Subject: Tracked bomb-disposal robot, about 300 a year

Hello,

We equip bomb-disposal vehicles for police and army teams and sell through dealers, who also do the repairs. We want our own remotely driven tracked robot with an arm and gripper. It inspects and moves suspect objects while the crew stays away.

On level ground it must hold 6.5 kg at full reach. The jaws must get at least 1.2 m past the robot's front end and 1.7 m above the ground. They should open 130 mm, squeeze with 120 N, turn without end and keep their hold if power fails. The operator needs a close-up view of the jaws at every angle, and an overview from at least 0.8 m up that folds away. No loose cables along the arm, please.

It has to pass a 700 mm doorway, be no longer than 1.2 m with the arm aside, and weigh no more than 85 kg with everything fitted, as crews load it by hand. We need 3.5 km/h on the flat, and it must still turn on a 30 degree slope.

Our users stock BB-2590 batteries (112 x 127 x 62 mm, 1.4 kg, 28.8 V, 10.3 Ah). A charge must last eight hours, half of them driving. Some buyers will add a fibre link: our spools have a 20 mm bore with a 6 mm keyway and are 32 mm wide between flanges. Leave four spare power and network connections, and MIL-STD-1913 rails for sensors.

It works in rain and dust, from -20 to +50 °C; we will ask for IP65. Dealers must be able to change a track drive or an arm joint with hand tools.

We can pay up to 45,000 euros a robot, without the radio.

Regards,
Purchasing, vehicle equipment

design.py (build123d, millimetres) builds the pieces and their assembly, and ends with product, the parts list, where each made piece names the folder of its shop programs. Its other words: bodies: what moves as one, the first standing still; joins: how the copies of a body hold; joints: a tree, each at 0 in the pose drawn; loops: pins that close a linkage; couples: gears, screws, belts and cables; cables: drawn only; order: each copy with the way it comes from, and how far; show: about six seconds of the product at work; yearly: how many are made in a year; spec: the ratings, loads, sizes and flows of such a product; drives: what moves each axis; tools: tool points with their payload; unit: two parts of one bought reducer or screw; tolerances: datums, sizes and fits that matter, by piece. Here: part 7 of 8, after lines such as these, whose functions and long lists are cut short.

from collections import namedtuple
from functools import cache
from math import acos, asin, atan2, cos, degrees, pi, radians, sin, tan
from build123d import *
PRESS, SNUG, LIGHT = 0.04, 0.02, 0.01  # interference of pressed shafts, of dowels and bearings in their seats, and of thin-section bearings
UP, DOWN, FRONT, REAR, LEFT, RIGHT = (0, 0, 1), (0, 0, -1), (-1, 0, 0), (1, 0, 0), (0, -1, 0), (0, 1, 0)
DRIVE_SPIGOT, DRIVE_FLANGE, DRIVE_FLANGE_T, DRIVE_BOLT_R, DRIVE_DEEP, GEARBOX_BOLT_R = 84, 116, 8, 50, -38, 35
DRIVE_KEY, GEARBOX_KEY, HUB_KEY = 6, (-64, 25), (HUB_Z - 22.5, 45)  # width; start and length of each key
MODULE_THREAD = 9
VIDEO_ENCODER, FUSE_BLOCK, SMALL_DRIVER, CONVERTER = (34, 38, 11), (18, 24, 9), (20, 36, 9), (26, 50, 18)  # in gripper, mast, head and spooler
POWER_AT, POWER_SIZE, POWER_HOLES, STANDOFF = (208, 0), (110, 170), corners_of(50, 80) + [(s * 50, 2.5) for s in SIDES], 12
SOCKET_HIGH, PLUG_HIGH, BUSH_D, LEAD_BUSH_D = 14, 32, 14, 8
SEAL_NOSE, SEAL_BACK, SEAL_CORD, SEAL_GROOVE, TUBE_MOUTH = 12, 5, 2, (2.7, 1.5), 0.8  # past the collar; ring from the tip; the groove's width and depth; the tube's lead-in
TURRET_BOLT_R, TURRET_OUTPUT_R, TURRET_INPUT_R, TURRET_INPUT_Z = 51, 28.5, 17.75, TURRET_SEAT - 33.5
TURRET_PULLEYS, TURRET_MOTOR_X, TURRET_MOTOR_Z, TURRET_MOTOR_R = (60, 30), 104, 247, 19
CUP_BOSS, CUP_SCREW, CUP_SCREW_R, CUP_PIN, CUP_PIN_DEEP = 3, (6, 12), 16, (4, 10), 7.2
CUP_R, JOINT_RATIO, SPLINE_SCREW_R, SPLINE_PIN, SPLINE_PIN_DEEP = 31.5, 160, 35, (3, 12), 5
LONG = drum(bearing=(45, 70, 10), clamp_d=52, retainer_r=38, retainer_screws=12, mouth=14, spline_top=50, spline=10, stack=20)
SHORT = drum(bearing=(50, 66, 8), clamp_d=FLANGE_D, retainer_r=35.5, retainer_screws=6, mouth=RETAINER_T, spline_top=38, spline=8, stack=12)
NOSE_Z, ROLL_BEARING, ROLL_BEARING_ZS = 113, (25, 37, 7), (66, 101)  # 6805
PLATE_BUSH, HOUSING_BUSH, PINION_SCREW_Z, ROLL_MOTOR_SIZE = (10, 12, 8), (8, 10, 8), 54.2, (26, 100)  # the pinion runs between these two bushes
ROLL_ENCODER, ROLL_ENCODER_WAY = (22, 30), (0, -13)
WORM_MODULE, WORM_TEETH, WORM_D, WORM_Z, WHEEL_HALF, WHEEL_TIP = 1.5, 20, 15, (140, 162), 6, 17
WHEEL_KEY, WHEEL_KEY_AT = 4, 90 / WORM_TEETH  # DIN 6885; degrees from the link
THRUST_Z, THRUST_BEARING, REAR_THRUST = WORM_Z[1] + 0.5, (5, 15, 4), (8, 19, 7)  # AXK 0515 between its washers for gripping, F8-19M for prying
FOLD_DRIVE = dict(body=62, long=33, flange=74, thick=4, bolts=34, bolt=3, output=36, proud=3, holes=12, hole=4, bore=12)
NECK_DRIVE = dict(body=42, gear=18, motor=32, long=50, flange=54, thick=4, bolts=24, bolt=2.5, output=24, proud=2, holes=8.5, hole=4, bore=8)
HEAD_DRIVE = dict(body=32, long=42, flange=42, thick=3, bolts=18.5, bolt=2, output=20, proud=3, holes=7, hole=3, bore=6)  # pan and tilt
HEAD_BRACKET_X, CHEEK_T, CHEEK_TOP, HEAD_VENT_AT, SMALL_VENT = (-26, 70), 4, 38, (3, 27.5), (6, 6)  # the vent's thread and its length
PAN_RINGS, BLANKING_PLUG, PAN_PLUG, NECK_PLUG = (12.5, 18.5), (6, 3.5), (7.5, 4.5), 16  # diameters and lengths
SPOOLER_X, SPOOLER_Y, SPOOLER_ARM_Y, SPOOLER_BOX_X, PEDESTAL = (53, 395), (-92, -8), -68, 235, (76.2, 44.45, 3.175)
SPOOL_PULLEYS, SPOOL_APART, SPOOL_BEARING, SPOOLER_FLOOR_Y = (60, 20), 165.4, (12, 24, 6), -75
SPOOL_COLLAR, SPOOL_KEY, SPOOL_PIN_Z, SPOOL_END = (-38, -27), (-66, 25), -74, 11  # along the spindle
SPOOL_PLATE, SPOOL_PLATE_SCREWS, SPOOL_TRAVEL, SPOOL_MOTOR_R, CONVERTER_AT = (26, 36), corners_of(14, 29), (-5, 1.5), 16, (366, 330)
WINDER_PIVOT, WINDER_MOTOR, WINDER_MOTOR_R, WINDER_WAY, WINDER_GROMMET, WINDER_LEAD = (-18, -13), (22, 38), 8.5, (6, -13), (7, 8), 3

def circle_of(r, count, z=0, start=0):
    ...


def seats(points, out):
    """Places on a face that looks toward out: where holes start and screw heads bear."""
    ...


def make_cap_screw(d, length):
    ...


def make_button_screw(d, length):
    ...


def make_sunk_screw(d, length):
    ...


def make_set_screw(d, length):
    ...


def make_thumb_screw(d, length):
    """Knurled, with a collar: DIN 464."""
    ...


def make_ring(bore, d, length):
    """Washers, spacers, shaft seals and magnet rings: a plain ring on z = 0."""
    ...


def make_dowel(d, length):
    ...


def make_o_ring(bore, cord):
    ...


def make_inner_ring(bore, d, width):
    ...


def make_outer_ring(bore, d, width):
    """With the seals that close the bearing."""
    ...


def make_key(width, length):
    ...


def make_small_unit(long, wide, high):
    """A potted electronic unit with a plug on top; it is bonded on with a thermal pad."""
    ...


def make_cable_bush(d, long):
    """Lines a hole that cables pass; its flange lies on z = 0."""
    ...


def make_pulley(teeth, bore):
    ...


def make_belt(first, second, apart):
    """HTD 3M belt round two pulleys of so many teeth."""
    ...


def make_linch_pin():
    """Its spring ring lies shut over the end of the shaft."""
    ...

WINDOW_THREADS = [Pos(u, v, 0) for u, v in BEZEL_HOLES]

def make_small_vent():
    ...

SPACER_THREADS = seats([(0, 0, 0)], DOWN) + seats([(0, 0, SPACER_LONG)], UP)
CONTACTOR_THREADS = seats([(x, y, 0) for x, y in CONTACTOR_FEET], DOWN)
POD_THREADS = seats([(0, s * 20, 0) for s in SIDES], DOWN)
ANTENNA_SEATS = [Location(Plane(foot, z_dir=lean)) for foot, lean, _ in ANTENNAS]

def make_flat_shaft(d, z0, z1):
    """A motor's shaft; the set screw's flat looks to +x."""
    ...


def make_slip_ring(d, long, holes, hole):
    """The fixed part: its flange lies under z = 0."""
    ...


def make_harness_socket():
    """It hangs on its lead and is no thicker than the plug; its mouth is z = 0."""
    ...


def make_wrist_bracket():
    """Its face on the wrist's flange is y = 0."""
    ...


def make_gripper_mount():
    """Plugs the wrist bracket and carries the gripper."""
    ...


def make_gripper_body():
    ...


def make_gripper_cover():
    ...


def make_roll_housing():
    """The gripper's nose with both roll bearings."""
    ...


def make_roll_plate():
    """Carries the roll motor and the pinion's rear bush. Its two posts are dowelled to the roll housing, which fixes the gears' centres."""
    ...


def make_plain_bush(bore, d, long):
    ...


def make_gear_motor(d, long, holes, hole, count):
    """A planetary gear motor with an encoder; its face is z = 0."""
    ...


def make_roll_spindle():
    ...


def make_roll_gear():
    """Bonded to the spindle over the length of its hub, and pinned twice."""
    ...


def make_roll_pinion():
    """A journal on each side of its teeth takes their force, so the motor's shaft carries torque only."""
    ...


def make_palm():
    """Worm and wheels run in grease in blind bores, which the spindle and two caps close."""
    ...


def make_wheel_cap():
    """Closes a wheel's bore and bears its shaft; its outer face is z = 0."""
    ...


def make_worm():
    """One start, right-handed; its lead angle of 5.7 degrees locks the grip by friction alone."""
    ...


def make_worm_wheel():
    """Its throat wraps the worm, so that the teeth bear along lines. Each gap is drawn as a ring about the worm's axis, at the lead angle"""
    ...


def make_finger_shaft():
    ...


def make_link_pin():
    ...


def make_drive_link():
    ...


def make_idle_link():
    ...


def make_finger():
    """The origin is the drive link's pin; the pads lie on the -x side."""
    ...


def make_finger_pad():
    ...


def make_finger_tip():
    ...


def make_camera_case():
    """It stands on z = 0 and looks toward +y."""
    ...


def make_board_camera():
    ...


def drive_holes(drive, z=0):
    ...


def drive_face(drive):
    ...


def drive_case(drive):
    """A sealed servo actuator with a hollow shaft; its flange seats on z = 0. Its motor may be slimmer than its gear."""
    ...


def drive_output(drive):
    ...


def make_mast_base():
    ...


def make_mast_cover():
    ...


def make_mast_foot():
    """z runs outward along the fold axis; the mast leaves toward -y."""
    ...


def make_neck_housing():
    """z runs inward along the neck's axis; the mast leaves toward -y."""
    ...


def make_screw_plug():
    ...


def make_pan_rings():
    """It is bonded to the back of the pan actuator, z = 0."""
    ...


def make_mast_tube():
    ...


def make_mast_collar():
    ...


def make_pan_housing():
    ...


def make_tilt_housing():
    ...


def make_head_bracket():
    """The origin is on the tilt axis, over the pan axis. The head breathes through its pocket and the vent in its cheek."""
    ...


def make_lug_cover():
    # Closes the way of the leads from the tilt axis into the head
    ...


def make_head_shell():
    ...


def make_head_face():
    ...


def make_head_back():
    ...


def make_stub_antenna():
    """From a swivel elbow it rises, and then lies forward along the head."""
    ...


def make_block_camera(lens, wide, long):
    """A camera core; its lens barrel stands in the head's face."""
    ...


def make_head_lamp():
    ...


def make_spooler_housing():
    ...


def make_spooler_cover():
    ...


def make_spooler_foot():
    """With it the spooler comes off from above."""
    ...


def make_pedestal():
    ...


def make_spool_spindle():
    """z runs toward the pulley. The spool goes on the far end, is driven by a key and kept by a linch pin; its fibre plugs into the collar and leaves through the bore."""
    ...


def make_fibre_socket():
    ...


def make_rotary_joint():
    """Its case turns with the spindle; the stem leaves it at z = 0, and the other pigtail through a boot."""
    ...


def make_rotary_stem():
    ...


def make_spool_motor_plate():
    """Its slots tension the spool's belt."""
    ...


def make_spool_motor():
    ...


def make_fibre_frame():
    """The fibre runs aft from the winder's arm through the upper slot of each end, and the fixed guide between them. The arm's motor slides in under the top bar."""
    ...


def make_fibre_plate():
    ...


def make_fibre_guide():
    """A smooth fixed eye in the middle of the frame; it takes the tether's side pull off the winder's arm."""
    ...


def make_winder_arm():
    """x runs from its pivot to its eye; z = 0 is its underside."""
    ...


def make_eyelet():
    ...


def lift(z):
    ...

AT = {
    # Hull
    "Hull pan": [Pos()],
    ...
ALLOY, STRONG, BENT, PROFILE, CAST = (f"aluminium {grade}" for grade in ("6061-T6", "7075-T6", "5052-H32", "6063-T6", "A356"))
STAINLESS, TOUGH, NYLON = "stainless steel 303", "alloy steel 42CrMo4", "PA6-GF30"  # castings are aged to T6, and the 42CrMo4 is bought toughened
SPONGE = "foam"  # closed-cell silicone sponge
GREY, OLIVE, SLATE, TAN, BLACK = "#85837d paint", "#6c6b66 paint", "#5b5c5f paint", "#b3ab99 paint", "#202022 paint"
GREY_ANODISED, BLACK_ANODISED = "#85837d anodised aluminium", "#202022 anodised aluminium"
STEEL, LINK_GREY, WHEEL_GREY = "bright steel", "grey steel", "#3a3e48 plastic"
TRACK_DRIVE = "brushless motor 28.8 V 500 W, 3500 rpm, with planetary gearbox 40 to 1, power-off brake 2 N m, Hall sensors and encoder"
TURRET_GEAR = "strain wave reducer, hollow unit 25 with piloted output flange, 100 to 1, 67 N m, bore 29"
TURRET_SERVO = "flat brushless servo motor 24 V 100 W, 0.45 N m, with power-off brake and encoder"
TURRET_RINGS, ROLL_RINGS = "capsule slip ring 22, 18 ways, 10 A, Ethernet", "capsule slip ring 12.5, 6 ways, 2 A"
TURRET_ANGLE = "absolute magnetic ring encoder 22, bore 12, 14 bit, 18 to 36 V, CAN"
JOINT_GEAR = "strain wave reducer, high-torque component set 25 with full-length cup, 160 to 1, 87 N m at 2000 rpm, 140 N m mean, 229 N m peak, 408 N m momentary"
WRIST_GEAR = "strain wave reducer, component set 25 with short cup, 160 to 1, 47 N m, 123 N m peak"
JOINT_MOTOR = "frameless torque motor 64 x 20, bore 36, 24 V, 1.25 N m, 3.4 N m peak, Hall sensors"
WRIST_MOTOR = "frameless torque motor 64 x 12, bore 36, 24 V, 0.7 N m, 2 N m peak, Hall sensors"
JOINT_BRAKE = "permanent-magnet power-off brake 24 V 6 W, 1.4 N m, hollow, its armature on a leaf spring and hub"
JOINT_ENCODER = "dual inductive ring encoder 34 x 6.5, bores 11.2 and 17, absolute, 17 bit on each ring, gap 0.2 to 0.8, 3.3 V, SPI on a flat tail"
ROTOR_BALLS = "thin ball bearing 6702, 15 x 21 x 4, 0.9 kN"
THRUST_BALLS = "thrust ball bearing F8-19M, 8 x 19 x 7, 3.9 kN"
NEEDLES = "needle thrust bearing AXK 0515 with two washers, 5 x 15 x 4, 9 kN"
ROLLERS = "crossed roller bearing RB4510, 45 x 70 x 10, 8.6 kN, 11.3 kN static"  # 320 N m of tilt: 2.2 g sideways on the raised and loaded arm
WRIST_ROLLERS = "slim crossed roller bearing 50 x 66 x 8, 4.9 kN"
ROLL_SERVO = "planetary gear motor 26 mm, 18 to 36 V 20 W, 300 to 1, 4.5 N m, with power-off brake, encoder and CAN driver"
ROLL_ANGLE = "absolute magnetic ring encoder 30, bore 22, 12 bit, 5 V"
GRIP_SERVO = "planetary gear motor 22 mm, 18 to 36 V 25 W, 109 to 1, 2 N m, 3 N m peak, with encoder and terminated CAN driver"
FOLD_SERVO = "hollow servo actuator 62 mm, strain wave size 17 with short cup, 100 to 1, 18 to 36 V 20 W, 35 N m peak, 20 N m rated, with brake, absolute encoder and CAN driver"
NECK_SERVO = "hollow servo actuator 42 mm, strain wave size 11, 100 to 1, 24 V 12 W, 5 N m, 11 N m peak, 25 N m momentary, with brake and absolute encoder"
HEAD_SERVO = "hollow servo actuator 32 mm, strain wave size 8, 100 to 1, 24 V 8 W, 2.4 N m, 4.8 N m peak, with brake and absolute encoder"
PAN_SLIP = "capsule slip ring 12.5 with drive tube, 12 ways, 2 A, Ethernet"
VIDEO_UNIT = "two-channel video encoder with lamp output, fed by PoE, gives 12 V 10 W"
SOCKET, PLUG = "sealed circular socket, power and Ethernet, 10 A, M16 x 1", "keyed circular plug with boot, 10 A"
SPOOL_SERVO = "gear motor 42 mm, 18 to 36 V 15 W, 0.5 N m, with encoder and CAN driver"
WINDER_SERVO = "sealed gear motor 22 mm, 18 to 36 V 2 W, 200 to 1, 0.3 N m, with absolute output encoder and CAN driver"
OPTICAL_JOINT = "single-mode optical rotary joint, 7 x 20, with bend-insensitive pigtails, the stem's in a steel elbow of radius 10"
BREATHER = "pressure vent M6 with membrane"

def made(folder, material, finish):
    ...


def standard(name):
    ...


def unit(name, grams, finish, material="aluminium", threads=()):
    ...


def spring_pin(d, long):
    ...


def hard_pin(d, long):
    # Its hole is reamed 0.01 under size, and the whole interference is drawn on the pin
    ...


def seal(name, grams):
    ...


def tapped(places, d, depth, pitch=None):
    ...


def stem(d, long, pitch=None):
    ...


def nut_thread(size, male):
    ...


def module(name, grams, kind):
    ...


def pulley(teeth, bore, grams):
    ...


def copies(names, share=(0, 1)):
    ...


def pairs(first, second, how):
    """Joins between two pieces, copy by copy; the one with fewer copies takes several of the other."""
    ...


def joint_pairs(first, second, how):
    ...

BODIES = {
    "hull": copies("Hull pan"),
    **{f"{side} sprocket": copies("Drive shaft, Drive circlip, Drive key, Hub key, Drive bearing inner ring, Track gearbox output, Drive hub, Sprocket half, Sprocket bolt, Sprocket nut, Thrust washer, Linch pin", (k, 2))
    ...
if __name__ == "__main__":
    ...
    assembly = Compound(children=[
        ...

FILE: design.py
        *[at * make_cap_screw(3, 8) for at in AT["Rail screw"]],  # Rail screw
        *[at * make_wrist_bracket() for at in AT["Wrist bracket"]],  # Wrist bracket
        *[at * make_harness_socket() for at in AT["Wrist socket"]],  # Wrist socket
        *[at * make_gripper_mount() for at in AT["Gripper mount"]],  # Gripper mount
        *[at * make_sunk_screw(4, 12) for at in AT["Mount screw"]],  # Mount screw
        *[at * make_thumb_screw(4, 12) for at in AT["Thumb screw"]],  # Thumb screw
        *[at * make_cap_screw(4, 20) for at in AT["Body screw"]],  # Body screw
        *[at * make_gripper_body() for at in AT["Gripper body"]],  # Gripper body
        *[at * make_small_unit(*VIDEO_ENCODER) for at in AT["Gripper video encoder"]],  # Gripper video encoder
        *[at * make_small_unit(*FUSE_BLOCK) for at in AT["Gripper fuse block"]],  # Gripper fuse block
        *[at * make_gripper_cover() for at in AT["Gripper cover"]],  # Gripper cover
        *[at * make_button_screw(3, 10) for at in AT["Gripper cover screw"]],  # Gripper cover screw
        *[at * make_roll_housing() for at in AT["Roll housing"]],  # Roll housing
        *[at * make_cap_screw(3, 10) for at in AT["Nose screw"]],  # Nose screw
        *[at * make_inner_ring(*ROLL_BEARING) for at in AT["Roll bearing inner ring"]],  # Roll bearing inner ring
        *[at * make_outer_ring(*ROLL_BEARING) for at in AT["Roll bearing outer ring"]],  # Roll bearing outer ring
        *[at * make_ring(28, 37, 4) for at in AT["Roll seal"]],  # Roll seal
        *[at * make_roll_spindle() for at in AT["Roll spindle"]],  # Roll spindle
        *[at * make_roll_gear() for at in AT["Roll gear"]],  # Roll gear
        *[at * make_dowel(4 + SNUG, 6) for at in AT["Gear pin"]],  # Gear pin
        *[at * make_ring(*ROLL_ENCODER, 1) for at in AT["Roll encoder"]],  # Roll encoder
        *[at * make_ring(*ROLL_ENCODER, 1.5) for at in AT["Roll encoder ring"]],  # Roll encoder ring
        *[at * make_roll_plate() for at in AT["Roll plate"]],  # Roll plate
        *[at * make_dowel(3 + SNUG, 10) for at in AT["Roll dowel"]],  # Roll dowel
        *[at * make_plain_bush(*PLATE_BUSH) for at in AT["Rear pinion bush"]],  # Rear pinion bush
        *[at * make_plain_bush(*HOUSING_BUSH) for at in AT["Front pinion bush"]],  # Front pinion bush
        *[at * make_cap_screw(3, 40) for at in AT["Roll plate screw"]],  # Roll plate screw
        *[at * make_gear_motor(*ROLL_MOTOR_SIZE, 10, 3, 2) for at in AT["Roll motor"]],  # Roll motor
        *[at * make_flat_shaft(5.97, -7.8, 21) for at in AT["Roll motor shaft"]],  # Roll motor shaft
        *[at * make_cap_screw(3, 20) for at in AT["Roll motor screw"]],  # Roll motor screw
        *[at * make_roll_pinion() for at in AT["Roll pinion"]],  # Roll pinion
        *[at * make_set_screw(3, 4) for at in AT["Small set screw"]],  # Small set screw
        *[at * make_slip_ring(12.5, 18, 9, 2) for at in AT["Roll slip ring"]],  # Roll slip ring
        *[at * make_dowel(3.3, 26) for at in AT["Roll slip ring rotor"]],  # Roll slip ring rotor
        *[at * make_cap_screw(2, 5) for at in AT["Roll slip ring screw"]],  # Roll slip ring screw
        *[at * make_gear_motor(22, 66, 8.5, 2, 3) for at in AT["Grip motor"]],  # Grip motor
        *[at * make_flat_shaft(3.97, -7.8, 18) for at in AT["Grip motor shaft"]],  # Grip motor shaft
        *[at * make_cap_screw(2, 6) for at in AT["Grip motor screw"]],  # Grip motor screw
        *[at * make_worm() for at in AT["Worm"]],  # Worm
        *[at * make_ring(*THRUST_BEARING[:2], THRUST_BEARING[2] - 1) for at in AT["Thrust cage"]],  # Thrust cage
        *[at * make_ring(*THRUST_BEARING[:2], 1) for at in AT["Thrust race"]],  # Thrust race
        *[at * make_ring(*REAR_THRUST[:2], REAR_THRUST[2] - 2) for at in AT["Rear thrust cage"]],  # Rear thrust cage
        *[at * make_ring(REAR_THRUST[0] + 0.2, REAR_THRUST[1], 2) for at in AT["Rear thrust race"]],  # Rear thrust race
        *[at * make_palm() for at in AT["Palm"]],  # Palm
        *[at * make_cap_screw(3, 8) for at in AT["Palm screw"]],  # Palm screw
        *[at * make_worm_wheel() for at in AT["Worm wheel"]],  # Worm wheel
        *[at * make_finger_shaft() for at in AT["Finger shaft"]],  # Finger shaft
        *[at * make_key(WHEEL_KEY, 2 * WHEEL_HALF) for at in AT["Wheel key"]],  # Wheel key
        *[at * make_wheel_cap() for at in AT["Wheel cap"]],  # Wheel cap
        *[at * make_drive_link() for at in AT["Drive link"]],  # Drive link
        *[at * make_idle_link() for at in AT["Idle link"]],  # Idle link
        *[at * make_link_pin() for at in AT["Link pin"]],  # Link pin
        *[at * make_button_screw(3, 10) for at in AT["Link screw"]],  # Link screw
        *[at * make_ring(4.3, 12, 1) for at in AT["Shaft washer"]],  # Shaft washer
        *[at * make_button_screw(4, 8) for at in AT["Shaft screw"]],  # Shaft screw
        *[at * make_finger() for at in AT["Finger"]],  # Finger
        *[at * make_finger_pad() for at in AT["Finger pad"]],  # Finger pad
        *[at * make_finger_tip() for at in AT["Finger tip"]],  # Finger tip
        *[at * make_cable_bush(LEAD_BUSH_D, 3) for at in AT["Lead bush"]],  # Lead bush
        *[at * make_camera_case() for at in AT["Camera case"]],  # Camera case
        *[at * make_board_camera() for at in AT["Gripper camera"]],  # Gripper camera
        *[at * make_dowel(3.9, 3) for at in AT["Gripper lamp"]],  # Gripper lamp
        *[at * make_cap_screw(3, 6) for at in AT["Camera screw"]],  # Camera screw
        *[at * make_mast_base() for at in AT["Mast base"]],  # Mast base
        *[at * make_cap_screw(4, 12) for at in AT["Mast base screw"]],  # Mast base screw
        *[at * make_mast_cover() for at in AT["Mast cover"]],  # Mast cover
        *[at * make_button_screw(3, 8) for at in AT["Mast cover screw"]],  # Mast cover screw
        *[at * drive_case(FOLD_DRIVE) for at in AT["Fold actuator"]],  # Fold actuator
        *[at * drive_output(FOLD_DRIVE) for at in AT["Fold actuator output"]],  # Fold actuator output
        *[at * make_cap_screw(3, 8) for at in AT["Fold actuator screw"]],  # Fold actuator screw
        *[at * make_mast_foot() for at in AT["Mast foot"]],  # Mast foot
        *[at * make_cap_screw(4, 12) for at in AT["Foot screw"]],  # Foot screw
        *[at * make_mast_tube() for at in AT["Mast tube"]],  # Mast tube
        *[at * make_mast_collar() for at in AT["Mast collar"]],  # Mast collar
        *[at * make_cap_screw(4, 12) for at in AT["Mast collar screw"]],  # Mast collar screw
        *[at * make_button_screw(4, 8) for at in AT["Mast key screw"]],  # Mast key screw
        *[at * make_neck_housing() for at in AT["Neck housing"]],  # Neck housing
        *[at * make_o_ring(30.5, SEAL_CORD) for at in AT["Mast O-ring"]],  # Mast O-ring
        *[at * make_screw_plug() for at in AT["Neck plug"]],  # Neck plug
        *[at * drive_case(NECK_DRIVE) for at in AT["Neck actuator"]],  # Neck actuator
        *[at * drive_output(NECK_DRIVE) for at in AT["Neck actuator output"]],  # Neck actuator output
        *[at * make_cap_screw(2.5, 8) for at in AT["Neck actuator screw"]],  # Neck actuator screw
        *[at * make_cap_screw(4, 10) for at in AT["Neck output screw"]],  # Neck output screw
        *[at * drive_case(HEAD_DRIVE) for at in AT["Head actuator"]],  # Head actuator
        *[at * drive_output(HEAD_DRIVE) for at in AT["Head actuator output"]],  # Head actuator output
        *[at * make_cap_screw(2, 6) for at in AT["Head actuator screw"]],  # Head actuator screw
        *[at * make_cap_screw(3, 10) for at in AT["Head output screw"]],  # Head output screw
        *[at * make_small_unit(*SMALL_DRIVER) for at in AT["Servo driver"]],  # Servo driver
        *[at * make_pan_housing() for at in AT["Pan housing"]],  # Pan housing
        *[at * make_pan_rings() for at in AT["Pan slip ring"]],  # Pan slip ring
        *[at * make_dowel(5.8, 56) for at in AT["Pan slip ring rotor"]],  # Pan slip ring rotor
        *[at * make_tilt_housing() for at in AT["Tilt housing"]],  # Tilt housing
        *[at * make_dowel(PAN_PLUG[0] + 0.3, PAN_PLUG[1]) for at in AT["Pan housing plug"]],  # Pan housing plug
        *[at * make_dowel(BLANKING_PLUG[0] + 0.3, BLANKING_PLUG[1]) for at in AT["Blanking plug"]],  # Blanking plug
        *[at * make_head_bracket() for at in AT["Head bracket"]],  # Head bracket
        *[at * make_lug_cover() for at in AT["Lug cover"]],  # Lug cover
        *[at * make_cap_screw(2.5, 30) for at in AT["Lug cover screw"]],  # Lug cover screw
        *[at * make_cap_screw(4, 10) for at in AT["Head screw"]],  # Head screw
        *[at * make_head_shell() for at in AT["Head shell"]],  # Head shell
        *[at * make_head_face() for at in AT["Head face"]],  # Head face
        *[at * make_head_back() for at in AT["Head back"]],  # Head back
        *[at * make_sunk_screw(3, 12) for at in AT["Head plate screw"]],  # Head plate screw
        *[at * make_sunk_screw(3, 20) for at in AT["Head back screw"]],  # Head back screw
        *[at * make_button_screw(5, 6) for at in AT["Purge screw"]],  # Purge screw
        *[at * make_small_vent() for at in AT["Head vent"]],  # Head vent
        *[at * make_stub_antenna() for at in AT["Stub antenna"]],  # Stub antenna
        *[at * make_block_camera(42, 50, 92) for at in AT["Zoom camera"]],  # Zoom camera
        *[at * make_block_camera(16, 24, 36) for at in AT["Thermal camera"]],  # Thermal camera
        *[at * make_ring(0, 48, 2) for at in AT["Zoom window"]],  # Zoom window
        *[at * make_ring(0, 22, 2) for at in AT["Thermal window"]],  # Thermal window
        *[at * make_head_lamp() for at in AT["Head lamp"]],  # Head lamp
        *[at * make_small_unit(*VIDEO_ENCODER) for at in AT["Head video encoder"]],  # Head video encoder
        *[at * make_pedestal() for at in AT["Pedestal"]],  # Pedestal
        *[at * make_ring(5.3, 10, PEDESTAL[1] - 2 * PEDESTAL[2]) for at in AT["Pedestal spacer"]],  # Pedestal spacer
        *[at * make_spooler_housing() for at in AT["Spooler housing"]],  # Spooler housing
        *[at * make_sunk_screw(5, 60) for at in AT["Spooler screw"]],  # Spooler screw
        *[at * make_spooler_foot() for at in AT["Spooler foot"]],  # Spooler foot
        *[at * make_cap_screw(5, 12) for at in AT["Spooler foot screw"]],  # Spooler foot screw
        *[at * make_spooler_cover() for at in AT["Spooler cover"]],  # Spooler cover
        *[at * make_button_screw(3, 8) for at in AT["Spooler cover screw"]],  # Spooler cover screw
        *[at * make_inner_ring(*SPOOL_BEARING) for at in AT["Spool bearing inner ring"]],  # Spool bearing inner ring
        *[at * make_outer_ring(*SPOOL_BEARING) for at in AT["Spool bearing outer ring"]],  # Spool bearing outer ring
        *[at * make_spool_spindle() for at in AT["Spool spindle"]],  # Spool spindle
        *[at * make_key(DRIVE_KEY, SPOOL_KEY[1]) for at in AT["Spool key"]],  # Spool key
        *[at * make_linch_pin() for at in AT["Spool pin"]],  # Spool pin
        *[at * make_fibre_socket() for at in AT["Fibre socket"]],  # Fibre socket
        *[at * make_rotary_joint() for at in AT["Rotary joint"]],  # Rotary joint
        *[at * make_rotary_stem() for at in AT["Rotary joint stem"]],  # Rotary joint stem
        *[at * make_small_vent() for at in AT["Spooler vent"]],  # Spooler vent
        *[at * make_small_unit(*CONVERTER) for at in AT["Media converter"]],  # Media converter
        *[at * make_ring(12.1, 15, 2) for at in AT["Spool shim"]],  # Spool shim
        *[at * make_pulley(SPOOL_PULLEYS[0], 12) for at in AT["Spool pulley"]],  # Spool pulley
        *[at * make_spool_motor() for at in AT["Spool motor"]],  # Spool motor
        *[at * make_flat_shaft(6, -7.8, 16) for at in AT["Spool motor shaft"]],  # Spool motor shaft
        *[at * make_button_screw(3, 8) for at in AT["Spool motor screw"]],  # Spool motor screw
        *[at * make_spool_motor_plate() for at in AT["Spool motor plate"]],  # Spool motor plate
        *[at * make_cap_screw(4, 10) for at in AT["Spool plate screw"]],  # Spool plate screw
        *[at * make_pulley(SPOOL_PULLEYS[1], 6) for at in AT["Spool motor pulley"]],  # Spool motor pulley
        *[at * make_belt(*SPOOL_PULLEYS, SPOOL_APART) for at in AT["Spool belt"]],  # Spool belt
        *[at * make_fibre_frame() for at in AT["Fibre frame"]],  # Fibre frame
        *[at * make_cap_screw(4, 16) for at in AT["Frame screw"]],  # Frame screw
        *[at * make_fibre_plate() for at in AT["Fibre plate"]],  # Fibre plate
        *[at * make_button_screw(5, 8) for at in AT["Fibre plate screw"]],  # Fibre plate screw
        *[at * make_fibre_guide() for at in AT["Fibre guide"]],  # Fibre guide
        *[at * make_button_screw(3, 10) for at in AT["Fibre guide screw"]],  # Fibre guide screw
        *[at * make_gear_motor(*WINDER_MOTOR, WINDER_MOTOR_R, 2, 2) for at in AT["Winder motor"]],  # Winder motor
        *[at * make_flat_shaft(3.97, -7.8, 14) for at in AT["Winder motor shaft"]],  # Winder motor shaft
        *[at * make_cap_screw(2, 10) for at in AT["Winder motor screw"]],  # Winder motor screw
        *[at * make_winder_arm() for at in AT["Winder arm"]],  # Winder arm
        *[at * make_set_screw(3, 6) for at in AT["Winder set screw"]],  # Winder set screw
        *[at * make_eyelet() for at in AT["Winder eyelet"]],  # Winder eyelet
        *[at * make_ring(WINDER_LEAD + 0.1, WINDER_GROMMET[0] + 1, WINDER_GROMMET[1]) for at in AT["Winder grommet"]],  # Winder grommet
    ])

product = {
    "name": "Tracked bomb-disposal robot",
    "yearly": 300,
    "pieces": {
        # Hull
        "Hull pan": made("hull_pan", BENT, BLACK),
        "Nose plate": made("nose_plate", BENT, BLACK),
        "Left side plate": made("left_side_plate", ALLOY, BLACK),
        "Right side plate": made("right_side_plate", ALLOY, BLACK),
        "Cross bar": made("cross_bar", ALLOY, BLACK),
        "Door nut": standard("CLINCH M6"),
        "Door seal": unit("self-adhesive EPDM sponge seal, 2.2 thick", 20, "black rubber", "foam"),
        "Door": made("door", BENT, "#3d4144 paint"),
        "Door keeper": made("door_keeper", PROFILE, BLACK),
        "Door buffer": unit("self-adhesive rubber buffer 80 x 9.5 x 17", 15, "black rubber", "rubber EPDM"),
        "Latch plate": made("latch_plate", BENT, BLACK),
        "Door screw": unit("captive wing screw M6 x 14 with sealing ring", 38, STEEL, "stainless steel", stem(6, 14)),
        "Drive camera": unit("sealed wide-angle IP camera, PoE 2 W", 80, "black plastic", threads=tapped(WINDOW_THREADS, 3, 8)),
        "Drive lamp": unit("sealed white and infrared LED lamp 12 V 3 W", 70, "#b9d2b0 plastic", threads=tapped(WINDOW_THREADS, 3, 8)),
        "Bezel": made("bezel", BENT, BLACK),
        "Bezel screw": standard("ISO7380 M3x12"),
        "Vent": unit("pressure vent M12 x 1 with membrane", 12, STEEL, "stainless steel", stem(12, 8, 1)),
        "Service nut": standard("CLINCH M4"),
        "Service gasket": made("service_gasket", SPONGE, "black rubber"),
        "Service cover": made("service_cover", ALLOY, BLACK),
        "Service screw": standard("ISO7380 M4x12"),
        # Batteries and electronics
        "Tray slide": made("tray_slide", ALLOY, GREY_ANODISED),
        "Slide screw": standard("ISO7380 M4x12"),
        "Tray stop": standard("ISO4762 M4x12"),
        "Battery tray": made("battery_tray", BENT, GREY_ANODISED),
        "Battery": unit("lithium-ion battery BB-2590, 28.8 V 10.3 Ah, with protection circuit and thermistor", 1400, "#8b7d5a plastic", "ABS"),
        "Pack keeper": made("pack_keeper", BENT, GREY_ANODISED),
        "Pack pad": unit("self-adhesive EPDM sponge pad 30 x 40 x 4.5", 1, "black rubber", "foam"),
        "Battery strap": made("battery_strap", BENT, GREY_ANODISED),
        "Strap spacer": unit("round standoff M5 x 65, 14 across, tapped at both ends", 26, "aluminium", threads=tapped(SPACER_THREADS, 5, 12)),
        "Strap screw": standard("ISO7380 M5x12"),
        "Tray plug": unit("floating blind-mate plug, 12 ways, 13 A", 14, "black plastic", "PA6"),
        "Tray socket": unit("blind-mate socket, 12 ways, 13 A", 14, "black plastic", "PA6"),
        "Connector screw": standard("ISO4762 M3x6"),
        "Socket bracket": made("socket_bracket", BENT, "aluminium"),
        "Socket bracket screw": standard("ISO7380 M3x6"),
        "Computer": module("embedded computer with inertial sensor, video encoder and terminated CAN port, 12 V 15 W", 750, "Computer"),
        "Ethernet switch": module("Ethernet switch, 16 ports with PoE, each limited, 18 to 36 V 8 W, gives 90 W", 380, "Ethernet switch"),
        "Track controller": module("brushless motor controller 18 to 36 V 25 A, 60 A peak, with braking chopper and resistor, brake output and CAN", 300, "Track controller"),
        "Contactor": unit("sealed DC contactor 100 A, 0.5 milliohm, coil 18 to 36 V 5 W", 190, "black plastic", "PA6", tapped(CONTACTOR_THREADS, 4, MODULE_THREAD)),
        "Module screw": standard("ISO7380 M4x10"),
        "Standoff": unit("hexagon standoff M3 x 12", 2, STEEL, "brass", tapped([lift(STANDOFF)], 3, STANDOFF)),
        "Standoff screw": standard("ISO7380 M3x8"),
        "Power board": made("power_board", "FR4", "green plastic"),
        "Power board screw": standard("ISO4762 M3x6"),
        # Track drives
        "Drive housing": made("drive_housing", ALLOY, BLACK_ANODISED),
        "Drive O-ring": standard("ORING 80x2"),
        "Drive bearing inner ring": standard("BEARING 6204"),
        "Drive bearing outer ring": standard("BEARING 6204"),
        "Drive seal": seal("double-lip shaft seal 25 x 47 x 7", 14),
        "Drive shaft": made("drive_shaft", STAINLESS, STEEL),
        "Drive circlip": dict(unit("shaft circlip DIN 471 20 x 1.2, groove 19 x 1.3", 1.3, "blackened steel", "spring steel"), flexible=True),
        "Drive key": unit("parallel key DIN 6885 A 6 x 6 x 25", 7, STEEL, "steel"),
        "Hub key": unit("parallel key DIN 6885 A 6 x 6 x 45", 12, STEEL, "steel"),
        "Track gearbox": unit(TRACK_DRIVE, 900, "grey steel", "steel", tapped(seats(circle_of(GEARBOX_BOLT_R, 4, 0, 45), UP), 6, 12)),
        "Track gearbox output": unit(TRACK_DRIVE, 450, STEEL, "steel"),
        "Track motor stator": unit(TRACK_DRIVE, 1100, BLACK, "steel"),
        "Track motor rotor": unit(TRACK_DRIVE, 520, STEEL, "steel"),
        "Track brake": unit(TRACK_DRIVE, 520, "zinc steel", "steel"),
        "Track encoder": unit(TRACK_DRIVE, 30, "black plastic", "PC"),
        "Gearbox screw": standard("ISO4762 M6x55"),
        "Drive screw": standard("ISO4762 M6x16"),
        # Wheels and tracks
        "Drive hub": made("drive_hub", ALLOY, "aluminium"),
        "Sprocket half": made("sprocket_half", NYLON, WHEEL_GREY),
        "Sprocket bolt": standard("ISO7380 M6x20"),
        "Sprocket nut": standard("ISO7040 M6"),
        "Thrust washer": unit("shim ring DIN 988, 20 x 28 x 2", 5, STEEL, "steel"),
        "Linch pin": unit("linch pin 4.5, DIN 11023, a spring clip", 11, "zinc steel", "spring steel"),
        "Axle carrier": made("axle_carrier", ALLOY, BLACK_ANODISED),
        "Stub axle": made("stub_axle", STAINLESS, STEEL),
        "Carrier screw": unit("hex flange bolt M6 x 20, class 8.8, zinc plated, DIN 6921", 9, STEEL, "steel", stem(6, 20)),
        "Jack block": made("jack_block", ALLOY, BLACK_ANODISED),
        "Jack block screw": standard("ISO4762 M5x25"),
        "Jack screw": standard("ISO4017 M6x40"),
        "Jack nut": standard("ISO4032 M6"),
        "Idler hub": made("idler_hub", ALLOY, BLACK_ANODISED),
        "Idler half": made("idler_half", NYLON, WHEEL_GREY),
        "Idler bolt": standard("ISO7380 M6x16"),
        "Idler nut": standard("ISO7040 M6"),
        "Idler bearing inner ring": standard("BEARING 6003"),
        "Idler bearing outer ring": standard("BEARING 6003"),
        "Axle spacer": unit("spacer sleeve 17 x 22 x 32", 13, "aluminium"),
        "Axle washer": unit("large washer ISO 7093, M8", 6, STEEL, "stainless steel"),
        "Axle bolt": standard("ISO4017 M8x16"),
        "Side bracket": made("side_bracket", BENT, "#3a3a3e paint"),
        "Gusset": made("gusset", BENT, "#3a3a3e paint"),
        "Bracket screw": standard("ISO7380 M5x12"),
        "Track": made("track", "rubber NR", "#232325 rubber"),
        "Track guide": made("track_guide", NYLON, "#26252b plastic"),
        "Guide screw": unit("wafer-head thread-forming screw 5 x 18", 4, STEEL, "stainless steel", stem(5, 18, -2)),
        # Deck
        "Deck gasket": made("deck_gasket", SPONGE, "black rubber"),
        "Gasket stop": unit("bonded seal M6, 6.7 x 11 x 1, nitrile", 0.4, "zinc steel", "steel"),
        "Deck": made("deck", ALLOY, OLIVE),
        "Deck screw": standard("ISO4762 M6x16"),
        "Fuse gasket": made("fuse_gasket", SPONGE, "black rubber"),
        "Fuse gasket stop": unit("bonded seal M4, 4.5 x 7 x 1, nitrile", 0.2, "zinc steel", "steel"),
        "Fuse cover": made("fuse_cover", BENT, OLIVE),
        "Fuse cover screw": standard("ISO7380 M4x10"),
        "Handle saddle": made("handle_saddle", PROFILE, BLACK_ANODISED),
        "Front handle": made("front_handle", ALLOY, "#3b3d42 paint"),
        "Rear handle": made("rear_handle", ALLOY, "#3b3d42 paint"),
        "Handle screw": standard("ISO4762 M6x50"),
        "Handle nut": standard("ISO7040 M6"),
        "Handle insert": made("handle_insert", ALLOY, BLACK_ANODISED),
        "Handle clip": dict(unit("P-clip 25, stainless", 7, STEEL, "stainless steel"), flexible=True),
        "Speaker bracket": made("speaker_bracket", BENT, BLACK),
        "Clip screw": standard("ISO4762 M4x10"),
        "Clip nut": standard("ISO10511 M4"),
        "Speaker": unit("sealed loudspeaker and microphone, PoE 3 W", 160, "#4a4a4e plastic", "PC", tapped(POD_THREADS, 4, MODULE_THREAD)),
        "Speaker screw": standard("ISO7380 M4x8"),
        "Main switch": unit("sealed main switch, off, stop and run, pushed to stop, two poles, 36 V 10 A, M16 x 1", 90, "black plastic", "PA6", stem(16, 9, 1)),
        "Socket": unit(SOCKET, 22, "nickel", "brass", stem(16, 8, 1)),
        "Plug": unit(PLUG, 14, "black plastic", "PA6"),
        "Dust cap": unit("dust cap for the circular socket", 8, "black plastic", "PA6"),
        "Cable bush": unit("barbed nylon cable bush for a 14 hole", 0.5, "black plastic", "PA6"),
        "Turret bush": unit("barbed nylon cable bush for a 14 hole, long", 0.6, "black plastic", "PA6"),
        "Radio": unit("mesh radio, two antennas, PoE 12 W", 650, "#2f302e paint", threads=tapped(ANTENNA_SEATS, 8, 9, 1)),
        "Radio screw": standard("ISO4762 M4x12"),
        "Short antenna": unit("whip antenna 50 ohm with gooseneck, 205 long", 70, "#2c2c32 plastic", "PVC", stem(8, 6, 1)),
        "Long antenna": unit("whip antenna 50 ohm with gooseneck, 232 long", 75, "#2c2c32 plastic", "PVC", stem(8, 6, 1)),
        "Arm cradle": made("arm_cradle", BENT, BLACK),
        "Cradle screw": standard("ISO4762 M5x8"),
        # Turret
        "Turret housing": made("turret_housing", ALLOY, OLIVE),
        "Turret base": made("turret_base", ALLOY, OLIVE),
        "Turret base screw": standard("ISO10642 M6x16"),
        "Arm screw": standard("ISO4762 M6x25"),
        "Turret reducer": unit(TURRET_GEAR, 1428, "grey steel", "alloy steel"),
        "Turret reducer output": unit(TURRET_GEAR, 420, GREY, "bearing steel", tapped(seats(circle_of(TURRET_OUTPUT_R, 12, 21), UP), 4, 8)),
        "Turret reducer input": unit(TURRET_GEAR, 200, STEEL, "alloy steel", tapped(seats(circle_of(TURRET_INPUT_R, 6, -33.5), DOWN), 3, 5.5)),
        "Reducer screw": standard("ISO4762 M4x16"),
        "Turret pulley": unit("timing pulley HTD 3M, 60 teeth, 9 wide, bore 29", 50, "aluminium"),
        "Pulley screw": standard("ISO4762 M3x12"),
        "Motor plate": made("motor_plate", BENT, "aluminium"),
        "Motor plate screw": standard("ISO4762 M4x10"),
        "Turret motor": unit(TURRET_SERVO, 540, BLACK, "steel", tapped(seats(circle_of(TURRET_MOTOR_R + 3, 4, 0, 45), DOWN), 3, 7)),
        "Turret motor shaft": unit(TURRET_SERVO, 23, STEEL, "steel"),
        "Turret motor screw": standard("ISO7380 M3x8"),
        "Motor pulley": pulley(TURRET_PULLEYS[1], 8, 16),
        "Pulley set screw": standard("ISO4026 M3x6"),
        "Turret belt": unit("timing belt HTD 3M, 9 wide, endless, 345 long", 8, "black rubber", "rubber"),
        "Turret slip ring": unit(TURRET_RINGS, 45, "black plastic", "PC"),
        "Turret slip ring rotor": unit(TURRET_RINGS, 25, "black plastic", "PC"),
        "Turret encoder": unit(TURRET_ANGLE, 5, "black plastic", "PC"),
        "Turret encoder ring": unit(TURRET_ANGLE, 4, "nickel", "ferrite"),
        "Slip ring screw": standard("ISO4762 M3x8"),
        "Turret board spacer": unit("spacer sleeve 2.7 x 5 x 6", 0.3, "aluminium"),
        "Turret board screw": standard("ISO4762 M2.5x12"),
        "Shoulder post": made("shoulder_post", STRONG, GREY),
        "Post screw": standard("ISO4762 M4x12"),
        "Post dowel": hard_pin(4, 10),
        "Drive bush": seal("rubber drive bush 12 x 16 x 12 with a flat, for the slip ring", 1.5),
        "Post cover": made("post_cover", BENT, GREY),
        "Post cover screw": standard("ISO10642 M3x8"),
        # Shoulder, elbow and wrist joints
        "Output flange": dict(made("output_flange", STRONG, GREY_ANODISED), threads=nut_thread(LONG, True)),
        "Wrist output flange": dict(made("wrist_output_flange", STRONG, GREY_ANODISED), threads=nut_thread(SHORT, True)),
        "Cable tube": made("cable_tube", "stainless steel 304", STEEL),
        "Wrist cable tube": made("wrist_cable_tube", "stainless steel 304", STEEL),
        "Output bearing inner ring": unit(ROLLERS, 70, STEEL, "bearing steel"),
        "Wrist output bearing inner ring": unit(WRIST_ROLLERS, 35, STEEL, "bearing steel"),
        "Output bearing outer ring": unit(ROLLERS, 100, STEEL, "bearing steel"),
        "Wrist output bearing outer ring": unit(WRIST_ROLLERS, 45, STEEL, "bearing steel"),
        "Gear case": made("gear_case", STRONG, GREY_ANODISED),
        "Wrist gear case": made("wrist_gear_case", STRONG, "aluminium"),
        "Bearing retainer": made("bearing_retainer", STRONG, GREY_ANODISED),
        "Wrist bearing retainer": made("wrist_bearing_retainer", STRONG, GREY_ANODISED),
        "Retainer screw": standard("ISO4762 M3x8"),
        "Wrist retainer screw": standard("ISO4762 M3x8"),
        "Output seal": seal("shaft seal 55 x 62 x 3", 3),
        "Front bearing inner ring": unit(ROTOR_BALLS, 1.4, STEEL, "bearing steel"),
        "Front bearing outer ring": unit(ROTOR_BALLS, 2.2, STEEL, "bearing steel"),
        "Bearing nut": dict(made("bearing_nut", STAINLESS, STEEL), threads=nut_thread(LONG, False)),
        "Wrist bearing nut": dict(made("wrist_bearing_nut", STAINLESS, STEEL), threads=nut_thread(SHORT, False)),
        "Cup pin": spring_pin(*CUP_PIN),
        "Flexspline": unit(JOINT_GEAR, 90, STEEL, "alloy steel"),
        "Wrist flexspline": unit(WRIST_GEAR, 75, STEEL, "alloy steel"),
        "Flexspline screw": standard("ISO4762 M6x12"),  # class 12.9
        "Spline pin": spring_pin(*SPLINE_PIN),
        "Circular spline": unit(JOINT_GEAR, 100, "grey steel", "cast iron"),
        "Wrist circular spline": unit(WRIST_GEAR, 80, "grey steel", "cast iron"),
        "Wave generator": unit(JOINT_GEAR, 145, STEEL, "bearing steel"),
        "Wrist wave generator": unit(WRIST_GEAR, 115, STEEL, "bearing steel"),
        "Motor sleeve": made("motor_sleeve", ALLOY, "aluminium"),
        "Wrist motor sleeve": made("wrist_motor_sleeve", ALLOY, "aluminium"),
        "Sleeve screw": standard("ISO4762 M3x45"),
        "Wrist sleeve screw": standard("ISO4762 M3x35"),
        "Rear bearing inner ring": standard("BEARING 6803"),
        "Rear bearing outer ring": standard("BEARING 6803"),
        "Stator": unit(JOINT_MOTOR, 203, "steel", "laminated silicon steel"),
        "Wrist stator": unit(WRIST_MOTOR, 122, "steel", "laminated silicon steel"),
        "Windings": unit(JOINT_MOTOR, 56, "copper", "copper"),
        "Wrist windings": unit(WRIST_MOTOR, 48, "copper", "copper"),
        "Rotor": unit(JOINT_MOTOR, 88, "nickel", "steel"),
        "Wrist rotor": unit(WRIST_MOTOR, 55, "nickel", "steel"),
        "Rotor shaft": made("rotor_shaft", STRONG, "aluminium"),
        "Wrist rotor shaft": made("wrist_rotor_shaft", STRONG, "aluminium"),
        "Brake armature": unit(JOINT_BRAKE, 14, STEEL, "steel"),
        "Brake spring": dict(unit(JOINT_BRAKE, 2, "blackened steel", "spring steel"), flexible=True),

        "Brake hub": unit(JOINT_BRAKE, 7, STEEL, "steel"),
        "Brake": unit(JOINT_BRAKE, 90, "zinc steel", "steel"),
        "Brake spacer": unit("spacer sleeve 2.7 x 5 x 10", 0.4, "aluminium"),
        "Motor encoder ring": unit(JOINT_ENCODER, 4, "green plastic"),
        "Output encoder ring": unit(JOINT_ENCODER, 1, "green plastic"),
        "Encoder stator": unit(JOINT_ENCODER, 4, "green plastic", "FR4"),
        "Servo board": made("servo_board", "FR4", "green plastic"),
        "Board screw": standard("ISO4762 M2.5x20"),
        "Shell O-ring": standard("ORING 75.8x1"),
        "Joint shell": made("joint_shell", CAST, GREY),
        "Wrist joint shell": made("wrist_joint_shell", CAST, GREY),
        "Shell screw": standard("ISO10642 M4x8"),
        "Output dowel": hard_pin(6, 10),
        "Output screw": standard("ISO4762 M5x14"),
        "Harness socket": unit("keyed in-line harness socket, 9 across, 2 ways of 10 A and 6 signal ways", 3, "nickel", "brass"),
        "Harness grommet": seal("rubber gland insert 32 x 8 for a 9 cable", 7),
        "Harness plug": unit("keyed latching harness plug, 9 across, 2 ways of 10 A and 6 signal ways", 4, "nickel", "brass"),
        # Links
        "Upper tube": made("upper_tube", ALLOY, GREY),
        "Forearm root": made("forearm_root", STRONG, GREY),
        "Spigot O-ring": standard("ORING 38x2"),
        "End cap": made("end_cap", ALLOY, SLATE),
        "Forearm tube": made("forearm_tube", ALLOY, TAN),
        "Collar half": made("collar_half", ALLOY, BLACK_ANODISED),
        "Collar screw": standard("ISO4762 M4x16"),
        "Key screw": standard("ISO7380 M5x10"),
        "Rail saddle": made("rail_saddle", PROFILE, TAN),
        "Rail": made("rail", PROFILE, BLACK_ANODISED),
        "Saddle screw": standard("ISO4762 M3x16"),
        "Rail screw": standard("ISO4762 M3x8"),
        # Wrist and gripper
        "Wrist bracket": made("wrist_bracket", STRONG, SLATE),
        "Wrist socket": unit("keyed in-line harness socket, 9 across, 2 ways of 10 A and 6 signal ways", 3, "nickel", "brass"),
        "Gripper mount": made("gripper_mount", ALLOY, BLACK_ANODISED),
        "Mount screw": standard("ISO10642 M4x12"),
        "Thumb screw": unit("knurled thumb screw DIN 464 M4 x 12", 8, "blackened steel", "stainless steel", stem(4, 12)),
        "Body screw": standard("ISO4762 M4x20"),
        "Gripper body": made("gripper_body", PROFILE, SLATE),
        "Gripper video encoder": unit(VIDEO_UNIT, 22, "black plastic", "PC"),
        "Gripper fuse block": unit("block of two resettable fuses, 2 A, 60 V", 5, "black plastic", "PC"),
        "Gripper cover": made("gripper_cover", BENT, SLATE),
        "Gripper cover screw": standard("ISO7380 M3x10"),
        "Roll housing": made("roll_housing", ALLOY, GREY),
        "Nose screw": standard("ISO4762 M3x10"),
        "Roll bearing inner ring": standard("BEARING 6805"),
        "Roll bearing outer ring": standard("BEARING 6805"),
        "Roll seal": seal("shaft seal 28 x 37 x 4", 3),
        "Roll spindle": made("roll_spindle", STAINLESS, STEEL),
        "Roll gear": made("roll_gear", TOUGH, STEEL),
        "Gear pin": unit("slotted spring pin 4 x 6, ISO 8752", 0.4, "blackened steel", "spring steel"),
        "Roll encoder": unit(ROLL_ANGLE, 1, "green plastic", "FR4"),
        "Roll encoder ring": unit(ROLL_ANGLE, 2, "black plastic", "ferrite"),
        "Roll plate": made("roll_plate", ALLOY, "aluminium"),
        "Roll dowel": hard_pin(3, 10),
        "Rear pinion bush": unit("oiled sintered bronze bush 10 x 12 x 8", 1.9, "bronze", "sintered bronze"),
        "Front pinion bush": unit("oiled sintered bronze bush 8 x 10 x 8", 1.5, "bronze", "sintered bronze"),
        "Roll plate screw": standard("ISO4762 M3x40"),
        "Roll motor": unit(ROLL_SERVO, 270, STEEL, "steel", tapped(seats(circle_of(10, 2), UP), 3, 6)),
        "Roll motor shaft": unit(ROLL_SERVO, 8, STEEL, "steel"),
        "Roll motor screw": standard("ISO4762 M3x20"),
        "Roll pinion": made("roll_pinion", TOUGH, STEEL),
        "Small set screw": standard("ISO4026 M3x4"),
        "Roll slip ring": unit(ROLL_RINGS, 8, "black plastic", "PC"),
        "Roll slip ring rotor": unit(ROLL_RINGS, 2, "black plastic", "PC"),
        "Roll slip ring screw": standard("ISO4762 M2x5"),
        "Grip motor": unit(GRIP_SERVO, 135, STEEL, "steel", tapped(seats(circle_of(8.5, 3), UP), 2, 6)),
        "Grip motor shaft": unit(GRIP_SERVO, 2.2, STEEL, "steel"),
        "Grip motor screw": standard("ISO4762 M2x6"),
        "Worm": made("worm", TOUGH, STEEL),
        "Thrust cage": unit(NEEDLES, 2, STEEL, "bearing steel"),
        "Thrust race": unit(NEEDLES, 1, STEEL, "bearing steel"),
        "Rear thrust cage": unit(THRUST_BALLS, 6, STEEL, "bearing steel"),
        "Rear thrust race": unit(THRUST_BALLS, 3, STEEL, "bearing steel"),
        "Palm": made("palm", STRONG, "#6b655a anodised aluminium"),
        "Palm screw": standard("ISO4762 M3x8"),
        "Worm wheel": unit("throated worm wheel, module 1.5, 20 teeth, one start right-hand, aluminium bronze CuAl10Ni5, bore 12 with keyway", 52, "bronze", "aluminium bronze"),
        "Finger shaft": made("finger_shaft", STAINLESS, STEEL),
        "Wheel key": unit("parallel key DIN 6885 A 4 x 4 x 12", 1.4, STEEL, "steel"),
        "Wheel cap": made("wheel_cap", STRONG, "#6b655a anodised aluminium"),
        "Drive link": made("drive_link", "stainless steel 304", LINK_GREY),
        "Idle link": made("idle_link", "stainless steel 304", LINK_GREY),
        "Link pin": made("link_pin", STAINLESS, STEEL),
        "Link screw": standard("ISO7380 M3x10"),
        "Shaft washer": unit("large washer ISO 7093, M4", 0.8, STEEL, "stainless steel"),
        "Shaft screw": standard("ISO7380 M4x8"),
        "Finger": made("finger", STRONG, "#5d5b58 anodised aluminium"),
        "Finger pad": made("finger_pad", "rubber NBR", "black rubber"),
        "Finger tip": made("finger_tip", "rubber NBR", "#e0302a rubber"),
        "Lead bush": unit("barbed nylon cable bush for an 8 hole", 0.2, "black plastic", "PA6"),
        "Camera case": made("camera_case", ALLOY, GREY),
        "Gripper camera": unit("board camera with lens, 12 V 2 W", 25, "black plastic", "PC"),
        "Gripper lamp": unit("white LED 4 mm, 20 mA", 0.1, "white plastic", "acrylic"),
        "Camera screw": standard("ISO4762 M3x6"),
        # Mast
        "Mast base": made("mast_base", ALLOY, OLIVE),
        "Mast base screw": standard("ISO4762 M4x12"),
        "Mast cover": made("mast_cover", BENT, OLIVE),
        "Mast cover screw": standard("ISO7380 M3x8"),
        "Fold actuator": unit(FOLD_SERVO, 600, SLATE),
        "Fold actuator output": unit(FOLD_SERVO, 90, STEEL, "steel", tapped(drive_holes(FOLD_DRIVE, drive_face(FOLD_DRIVE)), 4, 9)),
        "Fold actuator screw": standard("ISO4762 M3x8"),
        "Mast foot": made("mast_foot", CAST, SLATE),
        "Foot screw": standard("ISO4762 M4x12"),
        "Mast tube": made("mast_tube", ALLOY, OLIVE),
        "Mast collar": made("mast_collar", ALLOY, BLACK_ANODISED),
        "Mast collar screw": standard("ISO4762 M4x12"),
        "Mast key screw": standard("ISO7380 M4x8"),
        "Neck housing": made("neck_housing", CAST, SLATE),
        "Mast O-ring": standard("ORING 30.5x2"),
        "Neck plug": unit("screw plug M16 x 1 with sealing ring", 4, BLACK_ANODISED, threads=stem(NECK_PLUG, 5, 1)),
        "Neck actuator": unit(NECK_SERVO, 260, SLATE),
        "Neck actuator output": unit(NECK_SERVO, 40, STEEL, "steel", tapped(drive_holes(NECK_DRIVE, drive_face(NECK_DRIVE)), 4, 9)),
        "Neck actuator screw": standard("ISO4762 M2.5x8"),
        "Neck output screw": standard("ISO4762 M4x10"),
        "Head actuator": unit(HEAD_SERVO, 150, SLATE),
        "Head actuator output": unit(HEAD_SERVO, 25, STEEL, "steel", tapped(drive_holes(HEAD_DRIVE, drive_face(HEAD_DRIVE)), 3, 9)),
        "Head actuator screw": standard("ISO4762 M2x6"),
        "Head output screw": standard("ISO4762 M3x10"),
        "Servo driver": unit("potted servo driver 12 to 36 V 2 A, with brake output and CAN", 12, "black plastic", "PC"),
        "Pan housing": made("pan_housing", ALLOY, SLATE),
        "Pan slip ring": unit(PAN_SLIP, 6, "black plastic", "PC"),
        "Pan slip ring rotor": unit(PAN_SLIP, 3, "black plastic", "PC"),
        "Tilt housing": made("tilt_housing", ALLOY, SLATE),
        "Pan housing plug": seal("rubber blanking plug for a 7.5 hole", 0.3),
        "Blanking plug": seal("rubber blanking plug for a 6 hole", 0.2),
        "Head bracket": made("head_bracket", ALLOY, GREY),
        "Lug cover": made("lug_cover", ALLOY, GREY),
        "Lug cover screw": standard("ISO4762 M2.5x30"),
        "Head screw": standard("ISO4762 M4x10"),
        "Head shell": made("head_shell", PROFILE, TAN),
        "Head face": made("head_face", ALLOY, SLATE),
        "Head back": made("head_back", ALLOY, TAN),
        "Head plate screw": standard("ISO10642 M3x12"),
        "Head back screw": standard("ISO10642 M3x20"),
        "Purge screw": standard("ISO7380 M5x6"),
        "Head vent": unit(BREATHER, 6, "blackened steel", "stainless steel", stem(*SMALL_VENT)),
        "Stub antenna": unit("satellite navigation stub antenna 50 ohm on a swivel elbow", 6, "black plastic", "PVC", stem(6, 5)),
        "Zoom camera": unit("zoom camera block 30 x, 12 V 4 W", 260, "black plastic", "PC"),
        "Thermal camera": unit("thermal camera core, 12 V 1 W", 35, "black plastic", "PC"),
        "Zoom window": unit("coated glass window 48 x 2", 9, "clear", "glass"),
        "Thermal window": unit("germanium window 22 x 2", 4, "#7a6236 plastic", "glass"),
        "Head lamp": unit("sealed white and infrared LED lamp 12 V 3 W", 20, "#b9d2b0 plastic"),
        "Head video encoder": unit(f"{VIDEO_UNIT}, with satellite receiver", 24, "black plastic", "PC"),
        # Fibre spooler
        "Pedestal": made("pedestal", ALLOY, OLIVE),
        "Pedestal spacer": unit("spacer sleeve 5.3 x 10, cut to the pedestal", 6, "aluminium"),
        "Spooler housing": made("spooler_housing", ALLOY, OLIVE),
        "Spooler screw": standard("ISO10642 M5x60"),
        "Spooler foot": made("spooler_foot", ALLOY, OLIVE),
        "Spooler foot screw": standard("ISO4762 M5x12"),
        "Spooler cover": made("spooler_cover", BENT, OLIVE),
        "Spooler cover screw": standard("ISO7380 M3x8"),
        "Spool bearing inner ring": standard("BEARING 6901"),
        "Spool bearing outer ring": standard("BEARING 6901"),
        "Spool spindle": made("spool_spindle", STAINLESS, STEEL),
        "Spool key": unit("parallel key DIN 6885 A 6 x 6 x 25", 7, STEEL, "steel"),
        "Spool pin": unit("linch pin 4.5, DIN 11023, a spring clip", 11, "zinc steel", "spring steel"),
        "Fibre socket": unit("optical FC socket, M8", 5, "nickel", "brass", stem(8, 5)),
        "Rotary joint": unit(OPTICAL_JOINT, 5, STEEL, "stainless steel"),
        "Rotary joint stem": unit(OPTICAL_JOINT, 1, STEEL, "stainless steel"),
        "Spooler vent": unit(BREATHER, 6, STEEL, "stainless steel", stem(*SMALL_VENT)),
        "Media converter": unit("single-fibre media converter, PoE 3 W, with through terminals for the motors", 35, "black plastic", "PC"),
        "Spool shim": unit("spacer sleeve 12 x 15 x 2", 1, STEEL, "steel"),
        "Spool pulley": pulley(SPOOL_PULLEYS[0], 12, 65),
        "Spool motor": unit(SPOOL_SERVO, 340, BLACK, "steel", tapped(seats(circle_of(SPOOL_MOTOR_R, 4, 0, 45), UP), 3, 7)),
        "Spool motor shaft": unit(SPOOL_SERVO, 5, STEEL, "steel"),
        "Spool motor screw": standard("ISO7380 M3x8"),
        "Spool motor plate": made("spool_motor_plate", BENT, "aluminium"),
        "Spool plate screw": standard("ISO4762 M4x10"),
        "Spool motor pulley": pulley(SPOOL_PULLEYS[1], 6, 8),
        "Spool belt": unit("timing belt HTD 3M, 9 wide, endless, 453 long", 10, "black rubber", "rubber"),
        "Fibre frame": made("fibre_frame", "acetal (POM)", "#1c1c1e plastic"),
        "Frame screw": standard("ISO4762 M4x16"),
        "Fibre plate": made("fibre_plate", BENT, BLACK),
        "Fibre plate screw": standard("ISO7380 M5x8"),
        "Fibre guide": made("fibre_guide", "acetal (POM)", "#e8641c plastic"),
        "Fibre guide screw": standard("ISO7380 M3x10"),
        "Winder motor": unit(WINDER_SERVO, 65, OLIVE, "steel", tapped(seats(circle_of(WINDER_MOTOR_R, 2), UP), 2, 6)),
        "Winder motor shaft": unit(WINDER_SERVO, 2, STEEL, "steel"),
        "Winder motor screw": standard("ISO4762 M2x10"),
        "Winder arm": made("winder_arm", ALLOY, BLACK_ANODISED),
        "Winder set screw": standard("ISO4026 M3x6"),
        "Winder eyelet": unit("polished ceramic eyelet 4 x 7 x 8", 0.7, "white plastic", "ceramic"),
        "Winder grommet": seal("rubber wire seal for a 7 hole and a 3 cable", 0.3),
    },
    "bodies": BODIES,
    # Glue on a seat or shaft is retaining compound. Screws and ring nuts are set in threadlocker; rigid flanges, covers and screws through hull, tubes and spigots in sealant
    "joins": [
        *pairs("Hull pan", "Nose plate, Door keeper, Left side plate, Right side plate", "weld"), *pairs("Nose plate", "Left side plate, Right side plate", "weld"),  # TIG
        *pairs("Cross bar", "Left side plate", "weld"), *pairs("Cross bar", "Right side plate", "weld"), *pairs("Side bracket", "Gusset", "weld"),  # TIG
        *pairs("Door nut", "Nose plate", "press"), *pairs("Service nut", "Hull pan", "press"), *pairs("Stub axle", "Axle carrier", "press"),
        *pairs("Door seal, Door buffer, Latch plate", "Door", "glue"), *pairs("Pack pad", "Pack keeper", "glue"),
        *[[bush, sheet, "press"] for bush, sheet in zip(copies("Cable bush, Turret bush, Lead bush"), copies("Deck, Deck, Pedestal, Turret base, Gripper body, Gripper body, Head bracket"))],
        *pairs("Handle clip", "Front handle", "clamp"), *pairs("Linch pin", "Drive shaft", "clamp"),  # the linch pin's ring springs shut over the shaft's end
        *[[plug, socket, "press"] for plug, socket in zip(copies("Plug, Dust cap"), copies("Socket"))],  # bayonet couplings
        *pairs("Drive bearing outer ring", "Drive housing", "press"), *pairs("Drive seal", "Drive housing", "press"), *pairs("Idler bearing outer ring", "Idler hub", "press"),
        *joint_pairs("Output dowel, Cup pin", "Output flange", "press"), *joint_pairs("Cable tube", "Output flange", "glue"), *joint_pairs("Output bearing inner ring, Front bearing outer ring", "Output flange", "glue"),
        *joint_pairs("Output seal", "Bearing retainer", "press"), *joint_pairs("Spline pin", "Gear case", "press"), *joint_pairs("Spline pin", "Circular spline", "press"), *joint_pairs("Cup pin", "Flexspline", "press"),
        *joint_pairs("Rear bearing outer ring, Stator", "Motor sleeve", "glue"),
        *joint_pairs("Front bearing inner ring, Rear bearing inner ring", "Rotor shaft", "press"), *joint_pairs("Wave generator, Rotor, Brake hub, Motor encoder ring", "Rotor shaft", "glue"),
        *joint_pairs("Output encoder ring", "Cable tube", "glue"), *joint_pairs("Encoder stator", "Brake", "glue"), *pairs("Roll pinion", "Roll motor shaft", "glue"), *pairs("Worm", "Grip motor shaft", "glue"),
        *pairs("Post dowel", "Turret reducer output", "press"), *pairs("Drive bush", "Shoulder post", "press"), *pairs("Turret slip ring rotor", "Drive bush", "press"),
        *pairs("Turret encoder", "Turret slip ring", "glue"), *pairs("Turret encoder ring", "Turret slip ring rotor", "glue"),
        *joint_pairs("Harness grommet", "Joint shell", "press"), *pairs("Harness socket", "Harness grommet", "press"),
        *[[plug, socket, "press"] for plug, socket in zip(copies("Harness plug"), copies("Turret slip ring rotor, Harness socket, Wrist socket"))],  # latched
        *pairs("End cap", "Forearm root, Mast foot", "press"), *pairs("Collar half", "Upper tube, Forearm tube", "clamp"), *pairs("Mast collar", "Mast tube", "clamp"),
        *pairs("Roll bearing outer ring", "Roll housing", "press"), *pairs("Roll seal", "Roll housing", "press"), *pairs("Roll slip ring rotor, Roll encoder ring, Roll spindle", "Roll gear", "glue"), *pairs("Gear pin", "Roll gear", "press"),
        *pairs("Roll dowel, Front pinion bush", "Roll housing", "press"), *pairs("Rear pinion bush", "Roll plate", "press"), *pairs("Roll encoder", "Roll plate", "glue"),
        *pairs("Wheel cap", "Palm", "press"), *pairs("Gripper video encoder, Gripper fuse block", "Gripper body", "glue"), *pairs("Wrist socket", "Gripper mount", "glue"),
        *pairs("Finger pad", "Finger", "glue"), *pairs("Finger tip", "Finger", "glue"), *pairs("Gripper camera", "Camera case", "glue"), *pairs("Gripper lamp", "Camera case", "glue"),
        *pairs("Zoom camera, Thermal camera, Zoom window, Thermal window, Head lamp", "Head face", "glue"), *pairs("Pan housing plug, Blanking plug", "Pan housing, Tilt housing", "press"),
        *[[unit, wall, "glue"] for unit, wall in zip(copies("Servo driver, Head video encoder"), copies("Mast base, Mast base, Head back, Head back"))],
